# Two-wheeled self-balancing table

**Who it is for**
- People who want a side table by an armchair that gives way and rights itself when knocked, instead of falling over.
- Each table is built to order for one customer, about 25 a year.

**What it must do**
- Carry one drink of 0.25 kg. With the drink 100 mm off centre, the top leans less than 8°.
- Come back unaided after a knock that tips the empty top 30° along its rolling direction, and rest within 2° of level.
- Be ready at any time, even after months of standing unattended.
- Roll, and turn on the spot, with one hand.
- Take a 30 N push on the top, across the rolling direction, without a lasting bend.
- Survive being picked up by the top, at worst in one hand 20 mm in from the edge.

**Size and looks**
- Top at least 270 mm across, 550 to 680 mm above the floor.
- Footprint within 450 x 350 mm when upright.
- No more than 14 kg.
- The top should seem to float: over at least 350 mm of height, whatever holds it up is no thicker than 7 mm.

**Where it lives**
- Dry, heated rooms with level, hard floors.
- Wheels can be changed with ordinary hand tools.

**Who makes it**
- A small metal workshop. One person assembles each table at a bench.
- The shop has no equipment for building wheels or moulding tyres.

# The design

**What keeps it upright**

Two wheels on one line leave the table free to fall forwards or backwards. I can hold it up with motors, a tilt sensor and a battery, or hang enough mass below the axle that gravity does it. The brief wants a table that is ready after months unattended. A powered one falls when its battery is flat, so I choose the pendulum. It needs no cables or supply.

Everything now depends on one sum: mass times height about the axle. The top and its shaft pull it over, and the weights pull it back.

The footprint caps the wheel at 350 mm, and I want it near that, because a low axle leaves no depth for the weights. With a 200 mm wheel and the same weights and floor gap, the weights hang only 49 mm below the axle. Even at the lowest permitted height of 550 mm, about 0.05 kg m of righting is left, and a 0.25 kg drink takes more than 0.11. So I take a 12 in cart wheel, 304.8 mm across, with its axle 152.4 mm up. The top face is at 609.6 mm.

The drink 100 mm off centre gives 0.025 kg m. To stay under 8° I need 0.025/tan 8° = 0.18 kg m left after the drink, or about 6 kg hung 101.6 mm below the axle if the shaft were rigid and the drink's centre 50 mm above the top. It isn't, so I hang 7.65 kg. Empty, the balance is 7.65 x 101.6 + 0.72 x 42 (block) - 0.68 x 455 (top) - 0.10 x 233 (shaft) = 475 kg mm, or 0.475 kg m.

One steel cube of the same mass would be 99 mm on a side, and with the same floor gap at every lean its centre would hang only 80 mm down. Two cylinders lying along the axle's direction, one each side of a central block, sit lower. Each is 74 mm across and 114 mm long. Their farthest point is 138.6 mm from the axle, so 13.8 mm of floor clearance remains at every lean. Almost 35 mm remains between each weight and the wheel's rim.

**A light top on a thin shaft**

The top is 304.8 mm across and 3.2 mm thick, in aluminium 6061-T6. In steel the same disc would weigh 1.2 kg more, and 1.2 x 0.455 = 0.55 kg m is more than the whole righting moment. Steel thinned to equal weight would be 1.1 mm thick and see over eight times the bending stress.

The shaft's worst case is the one-handed lift. The table weighs about 120 N, and the hand is 132 mm from the centre, so 15.9 N m passes into the shaft. At the full 7 mm allowed, mild steel would see 15,900/33.7 = 472 MPa against a yield of 235. That is twice what it can bear, so I take a 6 mm rod of 42CrMo4 at 44 HRC, with a yield of about 1250 MPa. At the block's mouth, where the ground foot is 5.96 mm, the lift gives 15,900/20.8 = 764 MPa. The 30 N push gives 30 x 421/20.8 = 607 MPa and bends the shaft by about 56 mm. A 7 mm rod would be almost twice as stiff. I accept the flex for the thinner line.

The lift also loads the joint under the top. A turned aluminium collar spreads it over a 39 mm flange, held by six M2.5 screws on a 31 mm circle. The worst screw sees 15,900 x 15.5/721 + 20 = 362 N, against 1 kN of tightening. The screws use 3.5 mm of thread, more than the plate is thick, so the top is milled from thicker plate and keeps a 2.5 mm pad in the middle. I estimate 100 MPa in the plate round the pad, still to be tested, against a yield of about 240.

**Wheels that turn separately**

If the wheels were fixed to a turning axle, the table could not turn on the spot. So the axle is fixed in the block and each wheel runs on its own bearings, which also serve as the pitch bearings. The wheels come complete, with spokes, tyres and shielded ball bearings of 12 mm bore, rated at 32 kg each. The tyres are drawn 30 mm wide, against a nominal 35, and the order doesn't ask for that yet; the supplier has to confirm it. Rubbing seals would add drag, and drag is what stops the top short of level.

The wheels stand 354 mm apart. At 304 mm the 30 N side push would just lift one of them (30 N x 608 mm against 119 N x 152 mm), and could tip the table over if it were held. At 354 mm a wheel lifts only at 119 x 177/608 = 35 N.

The axle is 12 mm ground C45 bar, 443 mm long. When a 35 N side push puts all the weight on one wheel, that wheel lifts the axle with 107 N, its own weight taken off. The axle then carries 107 N x 164 mm - 35 N x 152 mm = 12.2 N m at the block's face, or 12,200/170 = 72 MPa. A set collar and a shim on each side locate each wheel with 0.2 mm of end play. The collars' screws sit on flats, and one hex key releases a wheel.

**Joining long rods without a press**

Press fits are the obvious way to join shaft, axle and cross rod to their seats. But a fit tight by 0.02 mm needs an estimated 10 kN or more, and the 447 mm shaft buckles at π² x 210,000 x 63.6/447² = 660 N. The rods also have to be turned until their pin holes line up. So they slide in by hand, with anaerobic retaining compound to take up the play, and slotted spring pins cross them.

The block is mild steel, 25.4 mm square and 157 mm long. The shaft stands 24.8 mm deep in it. The axle passes through below the shaft, and a 16 mm C45 cross rod passes through the foot to carry both weights. Each weight bends that rod with 37 N x 57 mm = 2.1 N m, only 5 MPa. The rod is captive between the weights and needs no pin in the block.

**Making 25 a year**

No piece justifies a mould or a die. Weights, collar and shaft are turned, and the shaft's fitted lengths are ground after hardening. The block is milled from square bar. Axle and cross rod keep the ground surface of the bar they are sawn from, and the bores are reamed 0.03 mm over to suit.

**Assembly and service**

I start with one weight, the cross rod and its pin, then add the block and the second weight. That weight is clamped dry against the block and drilled together with the rod, so that the pin holds all three face to face. Axle and shaft follow, each with its pin, then the wheels. The top, already screwed to its collar, drops onto the shaft's shoulder, and a dog-point set screw finds its seat in the shaft.

The top and wheels come off with hex keys. The axle's pin can be punched through. The shaft's and weights' pins sit in blind holes, with their ends free in recesses for a puller. Heat to 250 °C then frees the compound.

**Check against the brief**

- Lean with the drink: met by estimate. With the drink's centre 50 mm above the top, a rigid shaft gives atan(25/(475 - 127)) = 4.1°, and bending brings it to about 5°. To be tested.
- Return from 30°: met by calculation, with 4.66 x sin 30° = 2.3 N m of righting. Only bearing and tyre losses damp the swing, so settling time is to be tested.
- Level within 2°: to be tested. Drag has to stay below 4.66 x sin 2° = 0.16 N m.
- Ready after months: met, as nothing needs charging.
- Rolling and turning on the spot: the separate wheels allow both, but the force for one hand isn't shown. Each newton of steady push at the top also leans it about 6°, so the wheels' drag has to be measured.
- 30 N push: met, at 607 MPa in the shaft and with both wheels on the floor. From 35 N a wheel lifts, and the table can tip over if the push is held. Whether that is enough for sideways knocks is still to be asked of the buyer; if not, the track must grow, and the footprint with it.
- One-handed lift: to be tested. The shaft holds at its socket, at 764 MPa against 1250, but the section cut by the set screw's seat, inside the collar, and the plate round the pad are still unproven. The stress at that seat has to be worked out before release.
- Top: met, 304.8 mm across at 609.6 mm.
- Footprint: met, 443 x 305 mm.
- Mass: met. The pieces add up to about 12.1 kg with the wheels estimated at 1.2 kg each, which still needs a weighing.
- Thin support: met, 6 mm over 394 mm.
- Wheel change: met, with a 3 mm hex key on the outer collar's screw.
- Dry, heated rooms: open. Block, weights, shaft, axle and cross rod are bare steel, which fingers and spilt drinks can rust, so a protective finish has to be chosen.
- Workshop: met, as the wheels are bought whole and one person can slide the rods in by hand.

The narrow margin is payload. About 0.85 kg at the centre cancels the balance, by estimate, a tall load sooner, and nothing stops the top before the floor. A 0.6 kg mug 100 mm off centre leans it 19° even with a rigid shaft, and can slide off. A weight on the top's edge also bends the slender shaft, so nobody should lean on it. So the top is sent out to be laser-marked with its limit, on the upper face near the edge, in letters 5 mm high: one drink of 0.25 kg, and no leaning.

design.py (build123d, millimetres) builds the pieces and their assembly, and ends with product, the parts list, where each made piece names the folder of its shop programs. Its other words: bodies: what moves as one, the first standing still; joins: how the copies of a body hold; joints: a tree, each at 0 in the pose drawn; rolls: how it runs on the floor; rocks: how it rocks; order: each copy with the way it comes from, and how far; show: about six seconds of the product at work; along: threaded on before the wire is fixed; carries: the load of its use; yearly: how many are made in a year; spec: the ratings, loads, sizes and flows of such a product; tools: tool points with their payload.

FILE: design.py
"""A side table on two cart wheels, held upright by two weights that hang under its axle."""

from math import cos, radians, sin, tan

from build123d import *


# Layout: x along the axle, y the way it rolls
HEIGHT = 609.6
WHEEL_D = 304.8
TRACK = 354
AXLE_Z = WHEEL_D / 2
WEIGHT_DROP = 101.6  # axle to the axis of the weights
ROCK = 89  # degrees each way; a little further the top's edge meets the floor
# The righting moment is 0.48 kg m. The rated drink, 100 off centre, tilts the top 5 degrees, the shaft's bending included;
# 0.85 kg at the centre cancels the balance, so it is no table for a bottle or a full mug, and the top is laser-marked with its limit
PAYLOAD_KG = 0.25
KNOCK_N = 30  # on the top, along the axle, where it can't roll away; a wheel lifts at 35 N
LIFT_N = 120  # the table is carried by its top, at worst in one hand: 16 N m at the collar
LIFT_IN = 20  # from the top's edge to the middle of that hand's grip

# Fits and edges
# Shaft, axle and cross rod slide in by hand, with anaerobic retaining compound that takes up the play, and are pinned through.
BOND = 0.03  # axle and cross rod keep their ground stock size, h8, so their bores take a reamer so much over: 0.03 to 0.08 of play
SLIDE = 0.04  # the shaft's foot and seat and the collar's spigot are so much under their holes
LOOSE = 0.1  # the shaft's tip and the bearings' inner rings are so much under their holes
SHORT = 0.2  # a spigot or foot ends so far short, so that the face or pin beside it bears
END_PLAY = 0.2  # of each wheel between its collars
LEAD = 0.5  # lead-in of bores
ROD_LEAD = 0.8  # lead-in of rod ends
EDGE = 0.4  # broken edges
TIP_EDGE = 0.3  # the shaft's tip and other small edges
AXLE_FLAT_DEPTH = 1  # the flats clock the axle and let the collars' screws lie flush
FLAT_L = 8  # each collar can be set 1 mm either way
DRILL_POINT = 118

# Top
TOP_D = 304.8
TOP_T = 3.2
TOP_HOLE_D = 5.5  # under the shaft's size, so that the top sits on its shoulder
TOP_HOLE_EDGE = 0.7
PAD_D = 39  # under the top, as wide as the collar's flange; the one-handed lift bends the plate round it to 100 MPa
PAD_H = 2.5
PAD_FILLET = 1.5
PILOT_D = 12  # the recess in the pad that centres the collar; its floor lies on the shaft's shoulder
PILOT_DEPTH = 2

# Top collar, with a flange that is screwed to the pad
TOP_COLLAR_D = 24
TOP_COLLAR_H = 22
TOP_FLANGE_T = 4.5
TOP_FLANGE_FILLET = 0.8
PAD_SCREWS = 6  # ISO 4762 M2.5 x 8, tightened to 1 kN; the lift pulls at the worst one with 360 N
PAD_SCREW_D = 2.5
PAD_SCREW_L = 8
PAD_SCREW_HEAD_D = 4.5
PAD_SCREW_KEY = 2
PAD_SCREW_CIRCLE = 31
PAD_SCREW_CLEAR_D = 2.9
PAD_TAP_DEPTH = 4.2
PAD_CORE_D = 2.05  # drilled with a flat floor
PAD_CORE_DEPTH = 4.9

# Dog-point set screw ISO 4028 M5 x 10; its dog stands in a seat in the shaft and clears it only after two full turns
TOP_SCREW_D = 5
TOP_SCREW_L = 10
TOP_SCREW_DROP = 8.5  # below the pad
DOG_D = 3.5
DOG_L = 2.5
DOG_SEAT_D = 4
DOG_SEAT_DEPTH = 1.3  # to the drill's cone, on which the dog's edge bears
DOG_DEPTH = DOG_SEAT_DEPTH + ((DOG_SEAT_D - DOG_D) / 2 + TIP_EDGE) / tan(radians(DRILL_POINT / 2))

# Block
BLOCK_W = 25.4
BLOCK_UP = 35  # above the axle
BLOCK_DOWN = 122  # below the axle
SOCKET_DEPTH = 25
SHAFT_PILOT_D = 5.8  # drilled before reaming; the floor that it leaves stops the shaft until it is pinned
SOCKET_PILOT_H = 0.6

# Shaft, axle and cross rod
SHAFT_D = 6
SHAFT_HRC = 44  # spring temper, yield about 1250 MPa: the knock bends it by about 56 mm at 607 MPa, the lift to 760 MPa
SHAFT_FOOT_L = SOCKET_DEPTH - SHORT  # ground to slide in the socket, on whose wall the lift bears with 30 MPa
SHAFT_TIP_D = TOP_HOLE_D - LOOSE
SHAFT_TIP_L = TOP_T + PAD_H - PILOT_DEPTH  # flush with the top face when the top sits on the shoulder
SHAFT_SEAT_L = PILOT_DEPTH + TOP_COLLAR_H + 2  # below the shoulder, ground to slide in the collar
SHAFT_FOOT = AXLE_Z + BLOCK_UP - SHAFT_FOOT_L
SHAFT_L = HEIGHT - SHAFT_FOOT
SHOULDER_Z = SHAFT_L - SHAFT_TIP_L
DOG_SEAT_Z = SHOULDER_Z - PILOT_DEPTH - TOP_SCREW_DROP
AXLE_D = 12
AXLE_L = 443
ROD_D = 16  # carries both weights through the block's foot; each bends it with 2.1 N m, or 5 MPa
ROD_L = 100

# Weights
WEIGHT_D = 74
WEIGHT_L = 114
WEIGHT_BORE_L = 39  # reamed
WEIGHT_PILOT_D = 15.75
WEIGHT_PILOT_L = 46  # leaves room behind the rod for air and spare compound

# Slotted spring pins ISO 8752: diameter, length, wall. Each crosses its rod's axis and grips both pieces, in holes drilled H12 at its own size
AXLE_PIN = (3, 24, 0.6)  # right through the block, from behind
SHAFT_PIN = (2, 20, 0.4)  # from behind, flush, in a blind hole that leaves the block's front whole; it shears at 2.8 kN
SHAFT_PIN_UP = 5  # above the shaft's foot, where a tenth of the bending is left
SHAFT_PIN_Z = SHAFT_FOOT + SHAFT_PIN_UP - AXLE_Z
SHAFT_PIN_RECESS = (6, 4)  # diameter and depth; a blind pin's end stands free in it, so that a puller can grip it
WEIGHT_PIN = (5, 40, 1)  # from below, in a blind hole that leaves the weight's upper side whole; it shears at 17 kN
WEIGHT_PIN_IN = 29  # from the weight's inner face
WEIGHT_PIN_SUNK = 10  # its end, under the weight's surface
WEIGHT_PIN_RECESS = (14, 18)  # likewise for a puller
ROD_PIN_XS = [side * (BLOCK_W / 2 + WEIGHT_PIN_IN) for side in (-1, 1)]
PIN_SHORT = 1  # a blind pin stops so far short of its hole's end

# The wheels are bought whole, trued and plated, with tyres and bearings; rim, spokes, hub and tyre are drawn as the parts of that unit
# Rim: the seat of a 12 x 1.375 in cart tyre. Sizes of the face toward the hub
RIM_T = 1.2
RIM_BED_R = 105
RIM_BED_W = 9
RIM_BEND_R = 10
RIM_FLARE = 62  # degrees from the axis
RIM_LIP_R = 114.3
RIM_SEAM = (0.5, 0.15)  # the dressed butt weld of the rolled strip: degrees wide, and how far it stands proud
RIM_SEAM_AT = -2.5  # in spoke steps

# Spokes: radial, leaning to the two flanges in turn, riveted into the rim
SPOKES = 16
SPOKE_STEP = 360 / SPOKES
SPOKE_D = 2.5
SPOKE_HOLE_D = 2.6
SPOKE_RIM_R = RIM_BED_R + RIM_T
SPOKE_KINK_R = 92
SPOKE_HUB_R = 18  # it ends inside the flange
SPOKE_LEAN = 16.5
SPOKE_BEND_R = 6
SPOKE_COLLAR_D = 4.2  # upset on the hub's side of the rim
SPOKE_COLLAR_H = 1.6
SPOKE_HEAD_H = 0.8  # riveted over under the tyre
SPOKE_FOOT = (2, 4.6, 2)  # the flattened end that the flange's tabs close over

# Hub; heights are from the wheel's middle plane
BARREL_D = 28
BARREL_SEAM = (0.7, 0.3)  # where the rolled strip closes: width and depth
BARREL_SEAM_AT = 5  # in spoke steps
FLANGE_T = 1.2  # pressed sheet, swaged on the barrel
FLANGE_Z = 24.4  # its outer face, and the barrel's end
FLANGE_FLATS = 41  # across the curled tabs
FLANGE_CURL_R = 3.3

# The wheel's flanged ball bearings, with pressed and rolled shells
BEARING_D = 25.4  # in the barrel
BEARING_DEPTH = 8
BEARING_FLANGE_D = 39
BEARING_FLANGE_T = 2.4
BEARING_CROWN_D = 30
BEARING_CROWN_H = 1.6
BEARING_SHIELD_D = 24
BEARING_SHIELD_IN = 1.2
BEARING_ROUND = 1.1
BEARING_INNER_D = 17
BEARING_BORE = 12.05  # a cart wheel's bearings are bored over, to slide on stock bar
BEARING_FACE_Z = 29  # of the inner ring
BALL_D = 4
BALL_CIRCLE = 19
BALL_Z = FLANGE_Z - BEARING_DEPTH / 2

# Shim ring DIN 988 12 x 18 x 1
SHIM_D = 18
SHIM_BORE = 12.06  # D12
SHIM_T = 1

# Set collar DIN 705 A 12; a socket set screw ISO 4026 M6 x 6 takes the place of its slotted one
COLLAR_D = 22
COLLAR_BORE = 12.02  # H8
COLLAR_W = 12
COLLAR_SCREW_D = 6
COLLAR_SCREW_L = 6
COLLAR_Z = BEARING_FACE_Z + END_PLAY / 2 + SHIM_T + COLLAR_W / 2
COLLAR_XS = [side * TRACK / 2 + way * COLLAR_Z for side in (-1, 1) for way in (-1, 1)]

TYRE_W = 30
TYRE_WIDEST_R = 117
TREAD_W = 21
TREAD_CROWN = 1
TREAD_SHOULDER_R = 2.5
GROOVE_GAP = 8.6
GROOVE_W = 1.2
GROOVE_DEPTH = 1.5
BRIDGES = 6  # across the grooves
BRIDGE_W = 2.5
SIPE_W = 1  # cuts across the outer ribs, beside each bridge
SIPE_DEPTH = 1.3  # below the crown
TYRE_AIR = (26, 15)  # the hollow of a semi-pneumatic tyre
TYRE_AIR_R = 128

SPOKE_AT = (18, 222)
BRIDGE_AT = (51, 17.5)

UP = (Align.CENTER, Align.CENTER, Align.MIN)
DOWN = (Align.CENTER, Align.CENTER, Align.MAX)
TURNED_OVER = Rot(180, 0, 0)


def circles(part, d):
    """The circular edges of that diameter."""
    return part.edges().filter_by(GeomType.CIRCLE).filter_by(lambda e: abs(2 * e.radius - d) < 1e-3)


def corners(sketch, *points):
    """The sketch's corners at those points."""
    return [sketch.vertices().sort_by_distance(p)[0] for p in points]


def drilled(d, depth, mouth):
    """A blind hole with its drill point, entering against the normal of the plane mouth."""
    with BuildPart(mouth) as hole:
        Cylinder(d / 2, depth, align=DOWN)
        with Locations(Pos(0, 0, -depth) * Rot(180, 0, 0)):
            Cone(d / 2, 0, d / 2 / tan(radians(DRILL_POINT / 2)), align=UP)
    return hole.part


def pin_hole(pin, recess, mouth, sunk=0):
    """The blind hole for that pin, with the recess round its end."""
    return [drilled(pin[0], sunk + pin[1] + PIN_SHORT, mouth), drilled(*recess, mouth)]


def rim_line(out, lip=RIM_LIP_R):
    """Half the rim's section as (r, z), so far out from its inner face: bend's start, middle and end, and the lip."""
    flare, radius = radians(RIM_FLARE), RIM_BEND_R - out
    bend = [(RIM_BED_R + RIM_BEND_R - radius * cos(a), RIM_BED_W / 2 + radius * sin(a)) for a in (0, flare / 2, flare)]
    return [*bend, (lip, bend[2][1] + (lip - bend[2][0]) / tan(flare))]


def rim_section(inner, outer):
    """The section between two such lines."""
    with BuildSketch(Plane.XZ) as section:
        with BuildLine():
            for start, middle, end, lip in (inner, outer):
                Line((start[0], 0), start)
                ThreePointArc(start, middle, end)
                Line(end, lip)
            Line(inner[-1], outer[-1])
            mirror(about=Plane.XZ)
        make_face()
    return section.sketch


def make_top():
    """Origin in the middle of the top face."""
    with BuildPart() as top:
        Cylinder(TOP_D / 2, TOP_T, align=DOWN)
        chamfer(circles(top, TOP_D), EDGE)
        Cylinder(PAD_D / 2, TOP_T + PAD_H, align=DOWN)
        fillet(circles(top, PAD_D).sort_by(Axis.Z)[-1], PAD_FILLET)
        with Locations(Pos(0, 0, -TOP_T - PAD_H) * TURNED_OVER):
            CounterBoreHole(TOP_HOLE_D / 2, PILOT_D / 2, PILOT_DEPTH)
            with PolarLocations(PAD_SCREW_CIRCLE / 2, PAD_SCREWS):
                CounterBoreHole(PAD_CORE_D / 2, PAD_SCREW_D / 2, PAD_TAP_DEPTH, PAD_CORE_DEPTH)
        chamfer([circles(top, d).sort_by(Axis.Z)[0] for d in (PAD_D, PILOT_D)], TIP_EDGE)
        chamfer(circles(top, TOP_HOLE_D).sort_by(Axis.Z)[-1], TOP_HOLE_EDGE)
    return top.part


def make_top_collar():
    """Origin in the face that bears under the top's pad."""
    with BuildPart() as collar:
        Cylinder(PAD_D / 2, TOP_FLANGE_T, align=DOWN)
        Cylinder(TOP_COLLAR_D / 2, TOP_COLLAR_H, align=DOWN)
        Cylinder((PILOT_D - SLIDE) / 2, PILOT_DEPTH - SHORT, align=UP)
        Hole(SHAFT_D / 2)
        fillet(circles(collar, TOP_COLLAR_D).sort_by(Axis.Z)[-1], TOP_FLANGE_FILLET)
        chamfer([*circles(collar, PAD_D), circles(collar, TOP_COLLAR_D).sort_by(Axis.Z)[0], circles(collar, PILOT_D - SLIDE).sort_by(Axis.Z)[-1]], EDGE)
        chamfer(circles(collar, SHAFT_D).sort_by(Axis.Z)[0], LEAD)
        with PolarLocations(PAD_SCREW_CIRCLE / 2, PAD_SCREWS):
            Hole(PAD_SCREW_CLEAR_D / 2)
        with Locations(Plane.ZX.shift_origin((0, 0, -TOP_SCREW_DROP))):
            Cylinder(TOP_SCREW_D / 2, TOP_COLLAR_D, align=UP, mode=Mode.SUBTRACT)
    return collar.part


def make_shaft():
    """Origin in its foot. The pin's hole lies in line with the dog's seat, and so turns that to the back."""
    dog_seat = drilled(DOG_SEAT_D, DOG_SEAT_DEPTH, Plane(origin=(0, SHAFT_D / 2, DOG_SEAT_Z), z_dir=(0, 1, 0)))
    with BuildPart() as shaft:
        Cylinder(SHAFT_TIP_D / 2, SHAFT_L, align=UP)
        Cylinder((SHAFT_D - SLIDE) / 2, SHOULDER_Z, align=UP)
        with Locations((0, 0, SHAFT_FOOT_L)):
            Cylinder(SHAFT_D / 2, SHOULDER_Z - SHAFT_SEAT_L - SHAFT_FOOT_L, align=UP)
        chamfer(circles(shaft, SHAFT_D - SLIDE).sort_by(Axis.Z)[0], ROD_LEAD)
        chamfer(circles(shaft, SHAFT_TIP_D).sort_by(Axis.Z)[-1], TIP_EDGE)
        with Locations(Plane.ZX.shift_origin((0, 0, SHAFT_PIN_UP))):
            Hole(SHAFT_PIN[0] / 2)
        add(dog_seat, mode=Mode.SUBTRACT)
    return shaft.part


def make_block():
    """Origin on the axle."""
    shaft_pin = pin_hole(SHAFT_PIN, SHAFT_PIN_RECESS, Plane(origin=(0, BLOCK_W / 2, SHAFT_PIN_Z), z_dir=(0, 1, 0)))
    with BuildPart() as block:
        with Locations((0, 0, BLOCK_UP)):
            Box(BLOCK_W, BLOCK_W, BLOCK_UP + BLOCK_DOWN, align=DOWN)
            CounterBoreHole(SHAFT_PILOT_D / 2, SHAFT_D / 2, SOCKET_DEPTH - SOCKET_PILOT_H, SOCKET_DEPTH)
        chamfer(circles(block, SHAFT_D).sort_by(Axis.Z)[-1], EDGE)
        with Locations(Plane.YZ):
            Hole((AXLE_D + BOND) / 2)
        with Locations(Plane.YZ.shift_origin((0, 0, -WEIGHT_DROP))):
            Hole((ROD_D + BOND) / 2)
        chamfer([*circles(block, AXLE_D + BOND), *circles(block, ROD_D + BOND)], LEAD)
        with Locations(Plane.ZX):
            Hole(AXLE_PIN[0] / 2)
        add(shaft_pin, mode=Mode.SUBTRACT)
    return block.part


def make_axle():
    """A length of ground bar along x, origin in its middle."""
    with BuildPart(Plane.YZ) as axle:
        Cylinder(AXLE_D / 2, AXLE_L, rotation=(0, 0, -90))
        chamfer(circles(axle, AXLE_D), ROD_LEAD)
        with Locations(*[(0, AXLE_D - AXLE_FLAT_DEPTH, x) for x in COLLAR_XS]):
            Box(AXLE_D, AXLE_D, FLAT_L, mode=Mode.SUBTRACT)
        with Locations(Rot(0, 90, 0)):
            Hole(AXLE_PIN[0] / 2)
    return axle.part


def make_cross_rod():
    """A length of ground bar along x, origin in its middle."""
    with BuildPart(Plane.YZ) as rod:
        Cylinder(ROD_D / 2, ROD_L)
        chamfer(circles(rod, ROD_D), ROD_LEAD)
        with Locations(*[Pos(0, 0, x) * Rot(90, 0, 0) for x in ROD_PIN_XS]):
            Hole(WEIGHT_PIN[0] / 2)
    return rod.part


def make_weight():
    """Origin in the face that bears on the block; the pin enters from -y."""
    pilot = drilled(WEIGHT_PILOT_D, WEIGHT_PILOT_L, Plane.XY)
    pin = pin_hole(WEIGHT_PIN, WEIGHT_PIN_RECESS, Plane(origin=(0, -WEIGHT_D / 2, -WEIGHT_PIN_IN), z_dir=(0, -1, 0)), WEIGHT_PIN_SUNK)
    with BuildPart() as weight:
        Cylinder(WEIGHT_D / 2, WEIGHT_L, align=DOWN)
        chamfer(circles(weight, WEIGHT_D), LEAD)
        Hole((ROD_D + BOND) / 2, WEIGHT_BORE_L)
        chamfer(circles(weight, ROD_D + BOND).sort_by(Axis.Z)[-1], LEAD)
        add([pilot, *pin], mode=Mode.SUBTRACT)
    return weight.part


def make_rim():
    """About z, origin in its middle, like all parts of the wheel."""
    strip = rim_section(rim_line(0), rim_line(RIM_T))
    seam = rim_section(*[rim_line(out, RIM_LIP_R - EDGE) for out in (-RIM_SEAM[1], RIM_T / 2)]).rotate(Axis.Z, RIM_SEAM_AT * SPOKE_STEP)
    with BuildPart() as rim:
        revolve(strip, axis=Axis.Z)
        revolve(seam, axis=Axis.Z, revolution_arc=RIM_SEAM[0])
        with PolarLocations(RIM_BED_R, SPOKES):
            Cylinder(SPOKE_HOLE_D / 2, 4 * RIM_T, rotation=(0, 90, 0), mode=Mode.SUBTRACT)
    return rim.part


def make_spoke():
    """As it lies in the wheel: from the rim on +x to the flange on +z."""
    rise = (SPOKE_KINK_R - SPOKE_HUB_R) * tan(radians(SPOKE_LEAN))
    with BuildPart() as spoke:
        with BuildLine(Plane.XZ) as path:
            FilletPolyline((SPOKE_RIM_R, 0), (SPOKE_KINK_R, 0), (SPOKE_HUB_R, rise), radius=SPOKE_BEND_R)
        with BuildSketch(Plane.YZ.offset(SPOKE_RIM_R)):
            Circle(SPOKE_D / 2)
        sweep(path=path.line)
        with Locations(Plane.YZ.offset(RIM_BED_R)):
            Cylinder(SPOKE_COLLAR_D / 2, SPOKE_COLLAR_H, align=DOWN)
        fillet(circles(spoke, SPOKE_COLLAR_D).sort_by(Axis.X)[0], SPOKE_HEAD_H)
        with Locations(Plane.YZ.offset(SPOKE_RIM_R)):
            Cone(SPOKE_COLLAR_D / 2, SPOKE_D / 2, SPOKE_HEAD_H, align=UP)
        with Locations((SPOKE_HUB_R, 0, rise)):
            Box(*SPOKE_FOOT)
    return spoke.part


def make_hub_barrel():
    with BuildPart() as barrel:
        Cylinder(BARREL_D / 2, 2 * FLANGE_Z)
        Hole(BEARING_D / 2)
        with PolarLocations(BARREL_D / 2, 1, start_angle=BARREL_SEAM_AT * SPOKE_STEP):
            Box(2 * BARREL_SEAM[1], BARREL_SEAM[0], 2 * (FLANGE_Z - FLANGE_T), mode=Mode.SUBTRACT)
    return barrel.part


def make_hub_flange():
    """An eight-sided cap. Its tabs are curled shut over the spokes' ends, and a spoke leaves at each corner."""
    tabs, web = SPOKES // 2, FLANGE_FLATS / 2 - FLANGE_CURL_R
    with BuildPart() as tab:
        with BuildSketch(Plane.XZ):
            with Locations((web, FLANGE_Z - FLANGE_CURL_R)):
                Circle(FLANGE_CURL_R)
                Circle(FLANGE_CURL_R - FLANGE_T, mode=Mode.SUBTRACT)
                Rectangle(web, web, align=(Align.MAX, Align.CENTER), mode=Mode.SUBTRACT)
        extrude(amount=web * tan(radians(SPOKE_STEP)), both=True)
    with BuildPart() as flange:
        with BuildSketch(Plane.XY.offset(FLANGE_Z)):
            RegularPolygon(web, tabs, major_radius=False)
            Circle(BARREL_D / 2, mode=Mode.SUBTRACT)
        extrude(amount=-FLANGE_T)
        with PolarLocations(0, tabs, start_angle=SPOKE_STEP):
            add(tab.part)
        with BuildSketch(Plane.XY.offset(FLANGE_Z - FLANGE_T)):
            with PolarLocations(FLANGE_FLATS / 2, tabs):
                Rectangle(3 * FLANGE_CURL_R, SPOKE_HOLE_D)
        extrude(amount=-2 * FLANGE_CURL_R, mode=Mode.SUBTRACT)
    return flange.part


def make_tyre():
    start, middle, end, lip = rim_line(RIM_T)
    shoulder = (WHEEL_D / 2 - TREAD_CROWN, TREAD_W / 2)
    widest = (TYRE_WIDEST_R, TYRE_W / 2)
    with BuildPart() as grooves:
        with Locations((0, 0, -GROOVE_GAP / 2), (0, 0, GROOVE_GAP / 2)):
            Cylinder(WHEEL_D / 2, GROOVE_W)
        Cylinder(WHEEL_D / 2 - GROOVE_DEPTH, TYRE_W, mode=Mode.SUBTRACT)
        with PolarLocations(WHEEL_D / 2, BRIDGES):
            Box(4 * GROOVE_DEPTH, BRIDGE_W, TYRE_W, mode=Mode.SUBTRACT)
    with BuildPart() as sipes:
        with PolarLocations(WHEEL_D / 2, BRIDGES):
            with Locations((0, -BRIDGE_W / 2 - SIPE_W, 0)):
                Box(2 * SIPE_DEPTH, SIPE_W, TYRE_W)
        Cylinder(WHEEL_D, GROOVE_GAP, mode=Mode.SUBTRACT)
    with BuildPart() as tyre:
        with BuildSketch(Plane.XZ) as section:
            with BuildLine():
                ThreePointArc(start, middle, end)
                Polyline(end, lip, widest, shoulder)
                mirror(about=Plane.XZ)
                Line(start, (start[0], -start[1]))
                ThreePointArc(shoulder, (WHEEL_D / 2, 0), (shoulder[0], -shoulder[1]))
            make_face()
            fillet(corners(section, shoulder, (shoulder[0], -shoulder[1]), widest, (widest[0], -widest[1])), TREAD_SHOULDER_R)
            with Locations((TYRE_AIR_R, 0)):
                SlotOverall(*TYRE_AIR, mode=Mode.SUBTRACT)
        revolve(axis=Axis.Z)
        add(grooves.part, mode=Mode.SUBTRACT)
        add(sipes.part, mode=Mode.SUBTRACT)
    return tyre.part


def make_bearing_outer():
    """With its shield and outer race."""
    crown = FLANGE_Z + BEARING_FLANGE_T + BEARING_CROWN_H
    with BuildPart() as ring:
        with Locations((0, 0, FLANGE_Z)):
            Cylinder(BEARING_D / 2, BEARING_DEPTH, align=DOWN)
            Cylinder(BEARING_FLANGE_D / 2, BEARING_FLANGE_T, align=UP)
            Cylinder(BEARING_CROWN_D / 2, crown - FLANGE_Z, align=UP)
        with Locations((0, 0, crown)):
            CounterBoreHole((BEARING_INNER_D + LOOSE) / 2, BEARING_SHIELD_D / 2, BEARING_SHIELD_IN)
        fillet([*circles(ring, BEARING_FLANGE_D), *[circles(ring, d).sort_by(Axis.Z)[-1] for d in (BEARING_CROWN_D, BEARING_SHIELD_D)]], BEARING_ROUND)
        with Locations((0, 0, BALL_Z)):
            Torus(BALL_CIRCLE / 2, (BALL_D + LOOSE) / 2, mode=Mode.SUBTRACT)
    return ring.part


def make_bearing_inner():
    with BuildPart() as ring:
        with Locations((0, 0, BEARING_FACE_Z)):
            Cylinder(BEARING_INNER_D / 2, BEARING_FACE_Z - FLANGE_Z + BEARING_DEPTH, align=DOWN)
            Hole(BEARING_BORE / 2)
        chamfer(circles(ring, BEARING_BORE), TIP_EDGE)
        with Locations((0, 0, BALL_Z)):
            Torus(BALL_CIRCLE / 2, BALL_D / 2)
    return ring.part


def make_shim():
    with BuildPart() as shim:
        Cylinder(SHIM_D / 2, SHIM_T, align=UP)
        Hole(SHIM_BORE / 2)
    return shim.part


def make_axle_collar():
    """Origin in its middle; the screw comes from +y."""
    with BuildPart() as collar:
        Cylinder(COLLAR_D / 2, COLLAR_W)
        Hole(COLLAR_BORE / 2)
        chamfer(collar.edges().filter_by(GeomType.CIRCLE), LEAD)
        with Locations(Plane.ZX):
            Cylinder(COLLAR_SCREW_D / 2, COLLAR_D, align=UP, mode=Mode.SUBTRACT)
    return collar.part


def set_screw(d, length):
    """ISO 4026, origin in the socket's face."""
    with BuildPart() as screw:
        Cylinder(d / 2, length, align=DOWN)
        chamfer(circles(screw, d).sort_by(Axis.Z)[0], 0.6)
        with BuildSketch():
            RegularPolygon(d / 4, 6, major_radius=False)
        extrude(amount=-0.4 * length, mode=Mode.SUBTRACT)
    return screw.part


def spring_pin(d, length, wall):
    """ISO 8752 as fitted: from z = 0 down, its slot toward -y."""
    with BuildPart() as pin:
        Cylinder(d / 2, length, align=DOWN)
        chamfer(circles(pin, d), wall, wall / 2)
        Hole(d / 2 - wall)
        with Locations((0, -d / 2, 0)):
            Box(0.6 * wall, d, length, align=DOWN, mode=Mode.SUBTRACT)
    return pin.part


def make_top_screw():
    """ISO 4028, origin in the socket's face."""
    body = set_screw(TOP_SCREW_D, TOP_SCREW_L - DOG_L)
    with BuildPart() as screw:
        add(body)
        with Locations((0, 0, -TOP_SCREW_L)):
            Cylinder(DOG_D / 2, DOG_L, align=UP)
        chamfer(circles(screw, DOG_D).sort_by(Axis.Z)[0], TIP_EDGE)
    return screw.part


def make_pad_screw():
    """ISO 4762, origin under the head."""
    with BuildPart() as screw:
        Cylinder(PAD_SCREW_D / 2, PAD_SCREW_L, align=DOWN)
        Cylinder(PAD_SCREW_HEAD_D / 2, PAD_SCREW_D, align=UP)
        with BuildSketch(Plane.XY.offset(PAD_SCREW_D)):
            RegularPolygon(PAD_SCREW_KEY / 2, 6, major_radius=False)
        extrude(amount=-PAD_SCREW_D / 2, mode=Mode.SUBTRACT)
    return screw.part


def make_collar_screw():
    return set_screw(COLLAR_SCREW_D, COLLAR_SCREW_L)


def make_axle_pin():
    return spring_pin(*AXLE_PIN)


def make_shaft_pin():
    return spring_pin(*SHAFT_PIN)


def make_weight_pin():
    return spring_pin(*WEIGHT_PIN)


SIDES = (-1, 1)
ALONG_X = Plane.YZ.location  # a piece's z along the axle, its y up
FROM_BEHIND = Rot(-90, 0, 0)
WEIGHT_Z = AXLE_Z - WEIGHT_DROP
PAD_Z = HEIGHT - TOP_T - PAD_H

if __name__ == "__main__":
    weight, weight_pin, collar, collar_screw, shim = make_weight(), make_weight_pin(), make_axle_collar(), make_collar_screw(), make_shim()
    rim, spoke, barrel, flange, tyre = make_rim(), make_spoke(), make_hub_barrel(), make_hub_flange(), make_tyre()
    outer, inner, pad_screw = make_bearing_outer(), make_bearing_inner(), make_pad_screw()
    weights = [Pos(side * BLOCK_W / 2, 0, WEIGHT_Z) * Rot(0, 0, 90 * (1 + side)) * ALONG_X for side in SIDES]
    centres = [Pos(side * TRACK / 2, 0, AXLE_Z) * ALONG_X for side in SIDES]
    wheels = [centre * Rot(0, 0, angle) for centre, angle in zip(centres, SPOKE_AT)]
    halves = [wheel * half for wheel in wheels for half in (Rot(0, 0, SPOKE_STEP) * TURNED_OVER, Location())]
    assembly = Compound(children=[
        Pos(0, 0, AXLE_Z) * make_block(),  # Block-1
        Pos(0, 0, AXLE_Z) * make_axle(),  # Axle-1
        Pos(0, -BLOCK_W / 2 + AXLE_PIN[1], AXLE_Z) * FROM_BEHIND * make_axle_pin(),  # Axle pin-1
        Pos(0, 0, WEIGHT_Z) * make_cross_rod(),  # Cross rod-1
        *[place * weight for place in weights],  # Weight
        *[Pos(x, 0, WEIGHT_Z - WEIGHT_D / 2 + WEIGHT_PIN_SUNK) * Rot(0, 0, 90) * TURNED_OVER * weight_pin for x in ROD_PIN_XS],  # Weight pin
        Pos(0, 0, SHAFT_FOOT) * make_shaft(),  # Shaft-1
        Pos(0, BLOCK_W / 2, AXLE_Z + SHAFT_PIN_Z) * FROM_BEHIND * make_shaft_pin(),  # Shaft pin-1
        Pos(0, 0, HEIGHT) * make_top(),  # Top-1
        Pos(0, 0, PAD_Z) * make_top_collar(),  # Top collar-1
        *[Pos(0, 0, PAD_Z - TOP_FLANGE_T) * place * TURNED_OVER * pad_screw for place in PolarLocations(PAD_SCREW_CIRCLE / 2, PAD_SCREWS)],  # Pad screw
        Pos(0, SHAFT_D / 2 - DOG_DEPTH + TOP_SCREW_L, SHAFT_FOOT + DOG_SEAT_Z) * FROM_BEHIND * make_top_screw(),  # Top screw-1
        *[Pos(x, 0, AXLE_Z) * ALONG_X * collar for x in COLLAR_XS],  # Axle collar
        *[Pos(x, 0, AXLE_Z + AXLE_D / 2 - AXLE_FLAT_DEPTH + COLLAR_SCREW_L) * collar_screw for x in COLLAR_XS],  # Collar screw
        *[half * Pos(0, 0, BEARING_FACE_Z + END_PLAY / 2) * shim for half in halves],  # Shim
        *[half * inner for half in halves],  # Bearing inner ring
        *[half * outer for half in halves],  # Bearing outer ring
        *[wheel * barrel for wheel in wheels],  # Hub barrel
        *[half * flange for half in halves],  # Hub flange
        *[half * Rot(0, 0, 2 * SPOKE_STEP * k) * spoke for half in halves for k in range(SPOKES // 2)],  # Spoke
        *[wheel * rim for wheel in wheels],  # Rim
        *[centre * Rot(0, 0, angle) * tyre for centre, angle in zip(centres, BRIDGE_AT)],  # Tyre
    ])


def hub_ends(w):
    """The numbers of wheel w's two hub ends."""
    return (2 * w - 1, 2 * w)


def spokes_at(end):
    return [f"Spoke-{(end - 1) * SPOKES // 2 + k + 1}" for k in range(SPOKES // 2)]


def wheel_copies(w):
    ends = [copy for end in hub_ends(w) for copy in (f"Hub flange-{end}", f"Bearing outer ring-{end}", *spokes_at(end))]
    return [f"Hub barrel-{w}", f"Rim-{w}", f"Tyre-{w}", *ends]


def wheel_mounting(w, inside, outside):
    way = [SIDES[w - 1], 0, 0]
    return [
        {"put": [f"Axle collar-{inside}"], "from": way, "travel": 100},
        {"put": [f"Collar screw-{inside}"], "from": [0, 0, 1], "travel": 15},
        {"put": [f"Shim-{inside}"], "from": way, "travel": 90},
        {"put": [*wheel_copies(w), *[f"Bearing inner ring-{end}" for end in hub_ends(w)]], "from": way, "travel": 90},
        {"put": [f"Shim-{outside}"], "from": way, "travel": 25},
        {"put": [f"Axle collar-{outside}"], "from": way, "travel": 25},
        {"put": [f"Collar screw-{outside}"], "from": [0, 0, 1], "travel": 15},
    ]


def bought_pin(d, length, grams):
    return {"bought": f"slotted spring pin ISO 8752 {d} x {length}, heavy duty", "material": "spring steel", "finish": "oiled spring steel", "grams": grams, "flexible": True}


WHEEL = {"bought": "wire-spoke cart wheel 12 x 1.375 in, complete with semi-pneumatic ribbed tyre and ball bearings, bore 12, 32 kg"}
PLATED = {**WHEEL, "material": "steel DC01", "finish": "zinc steel"}
# Rod, the piece that it sits in, and the pin through both; the cross rod is captive in the block between its weights
SEATS = [
    ("Shaft-1", "Block-1", "Shaft pin-1"),
    ("Axle-1", "Block-1", "Axle pin-1"),
    ("Cross rod-1", "Block-1", None),
    ("Cross rod-1", "Weight-1", "Weight pin-1"),
    ("Cross rod-1", "Weight-2", "Weight pin-2"),
]

product = {
    "name": "Two-wheeled self-balancing table",
    "yearly": 25,
    "pieces": {
        "Top": {"folder": "top", "material": "aluminium 6061-T6", "finish": "aluminium"},
        "Top collar": {"folder": "top_collar", "material": "aluminium 6061-T6", "finish": "aluminium"},
        "Shaft": {"folder": "shaft", "material": "alloy steel 42CrMo4", "finish": "steel"},
        "Block": {"folder": "block", "material": "mild steel S235", "finish": "steel"},
        "Axle": {"folder": "axle", "material": "steel C45", "finish": "steel"},
        "Cross rod": {"folder": "cross_rod", "material": "steel C45", "finish": "steel"},
        "Weight": {"folder": "weight", "material": "mild steel S235", "finish": "steel"},
        "Rim": PLATED,
        "Spoke": {**PLATED, "material": "mild steel S235"},
        "Hub barrel": {**PLATED, "material": "mild steel S235"},
        "Hub flange": PLATED,
        "Tyre": {**WHEEL, "material": "rubber NR", "finish": "black rubber"},
        "Bearing outer ring": {**PLATED, "grams": 26},
        "Bearing inner ring": {**WHEEL, "material": "bearing steel 100Cr6", "finish": "steel", "grams": 15},
        "Shim": {"bought": "shim ring 12 x 18 x 1, steel, DIN 988", "material": "steel strip, cold rolled", "finish": "steel", "grams": 1.11},
        "Axle collar": {"bought": "set collar DIN 705 A 12, zinc plated", "material": "steel", "finish": "zinc steel", "grams": 23,
                        "threads": [{"male": False, "d": COLLAR_SCREW_D, "pitch": 1, "from": [0, COLLAR_D / 2, 0], "to": [0, COLLAR_BORE / 2, 0]}]},
        "Collar screw": {"bought": f"ISO4026 M{COLLAR_SCREW_D}x{COLLAR_SCREW_L}", "finish": "zinc steel"},
        "Top screw": {"bought": f"socket set screw with dog point M{TOP_SCREW_D} x {TOP_SCREW_L}, 45H, ISO 4028", "material": "alloy steel", "finish": "blackened steel", "grams": 1,
                      "threads": [{"male": True, "d": TOP_SCREW_D, "pitch": 0.8, "from": [0, 0, 0], "to": [0, 0, DOG_L - TOP_SCREW_L]}]},
        "Pad screw": {"bought": f"ISO4762 M{PAD_SCREW_D}x{PAD_SCREW_L}"},
        "Axle pin": bought_pin(*AXLE_PIN[:2], 0.8),
        "Shaft pin": bought_pin(*SHAFT_PIN[:2], 0.3),
        "Weight pin": bought_pin(*WEIGHT_PIN[:2], 3.7),
    },
    # The pendulum is all that the wheels don't take, with the bearings' inner rings, which the load holds still on the axle
    "bodies": {"pendulum": ["Block-1"], "left wheel": wheel_copies(1), "right wheel": wheel_copies(2)},
    # The glue is the retaining compound, high strength and oil tolerant, on degreased seats; at 5 MPa it alone holds 2 kN on the shaft,
    # 4 kN on the axle and 9 kN on each weight. Heat to 250 C frees it
    "joins": [
        *[[rod, seat, "glue"] for rod, seat, _ in SEATS],
        *[[pin, piece, "press"] for *pieces, pin in SEATS if pin for piece in pieces],
    ],
    "joints": [
        {"name": name, "type": "hinge", "on": "pendulum", "moves": name, "at": [side * TRACK / 2, 0, AXLE_Z], "axis": [1, 0, 0]}
        for name, side in zip(("left wheel", "right wheel"), SIDES)
    ],
    # No drives, supply or cables: a hand moves it and gravity rights it
    "rolls": {"along": [0, 1, 0], "wheels": [["left wheel", "Tyre-1"], ["right wheel", "Tyre-2"]]},
    # The pitch axis. The pendulum swings about the axle in the wheels' bearings, with no stop; "rocks" turns the wheels with it
    "rocks": {"axis": [1, 0, 0], "centre": [0, 0, AXLE_Z], "range": [-ROCK, ROCK]},
    # Each rod is wetted with compound on its seat only, slid in by hand and turned until a tapered drift finds its hole; the pin follows at once.
    # The second weight is first clamped dry against the block, and the drill run through it and the rod together; the weights cure with their pins down.
    # The axle's flats face up. The shaft stops on its socket's floor, the drift lifts it clear, and it cures standing upright.
    # The top is lowered onto the shaft's shoulder and turned until the dog finds its seat. All screws get medium threadlocker
    "order": [
        {"put": ["Weight-1"]},
        {"put": ["Cross rod-1"], "from": [1, 0, 0], "travel": 45},
        {"put": ["Weight pin-1"], "from": [0, 0, -1], "travel": 55},
        {"put": ["Block-1"], "from": [1, 0, 0], "travel": 70},
        {"put": ["Weight-2"], "from": [1, 0, 0], "travel": 45},
        {"put": ["Weight pin-2"], "from": [0, 0, -1], "travel": 55},
        {"put": ["Axle-1"], "from": [-1, 0, 0], "travel": 240},
        {"put": ["Axle pin-1"], "from": [0, 1, 0], "travel": 30},
        {"put": ["Shaft-1"], "from": [0, 0, 1], "travel": 30},
        {"put": ["Shaft pin-1"], "from": [0, 1, 0], "travel": 30},
        *wheel_mounting(1, 2, 1),
        *wheel_mounting(2, 3, 4),
        {"group": "top", "steps": [
            {"put": ["Top-1"]},
            {"put": ["Top collar-1"], "from": [0, 0, -1], "travel": 15},
            {"put": [f"Pad screw-{k + 1}" for k in range(PAD_SCREWS)], "from": [0, 0, -1], "travel": 30},
        ]},
        {"put": ["@top"], "from": [0, 0, 1], "travel": 35},
        {"put": ["Top screw-1"], "from": [0, 1, 0], "travel": 25},
    ],
    "show": [
        {"move": {"roll": 200, "rock": -25}, "seconds": 0.8},
        {"move": {"roll": 420, "rock": 15}, "seconds": 0.8},
        {"move": {"roll": 520, "rock": -7}, "seconds": 0.8},
        {"move": {"roll": 540, "rock": 0}, "seconds": 0.7},
        {"move": {"roll": 330, "rock": 16}, "seconds": 0.8},
        {"move": {"roll": 110, "rock": -9}, "seconds": 0.8},
        {"move": {"roll": 20, "rock": 4}, "seconds": 0.8},
        {"move": {"roll": 0, "rock": 0}, "seconds": 0.7},
    ],
    "tools": [{"on": "Top-1", "at": [0, 0, HEIGHT], "payload_kg": PAYLOAD_KG}],
    "carries": [{"on": ["Top-1"], "newtons": round(PAYLOAD_KG * 9.81, 1)}],
    "spec": {"size": [AXLE_L, TOP_D, HEIGHT], "grams": 12100, "loads": [
        {"on": "Top-1", "newtons": KNOCK_N, "way": [1, 0, 0], "at": [-TOP_D / 2, 0, HEIGHT - TOP_T / 2]},
        {"on": "Top-1", "newtons": LIFT_N, "way": [0, 0, 1], "at": [0, 0, HEIGHT - TOP_T]},
        {"on": "Top-1", "newtons": LIFT_N, "way": [0, 0, 1], "at": [TOP_D / 2 - LIFT_IN, 0, HEIGHT - TOP_T]},
    ]},
}
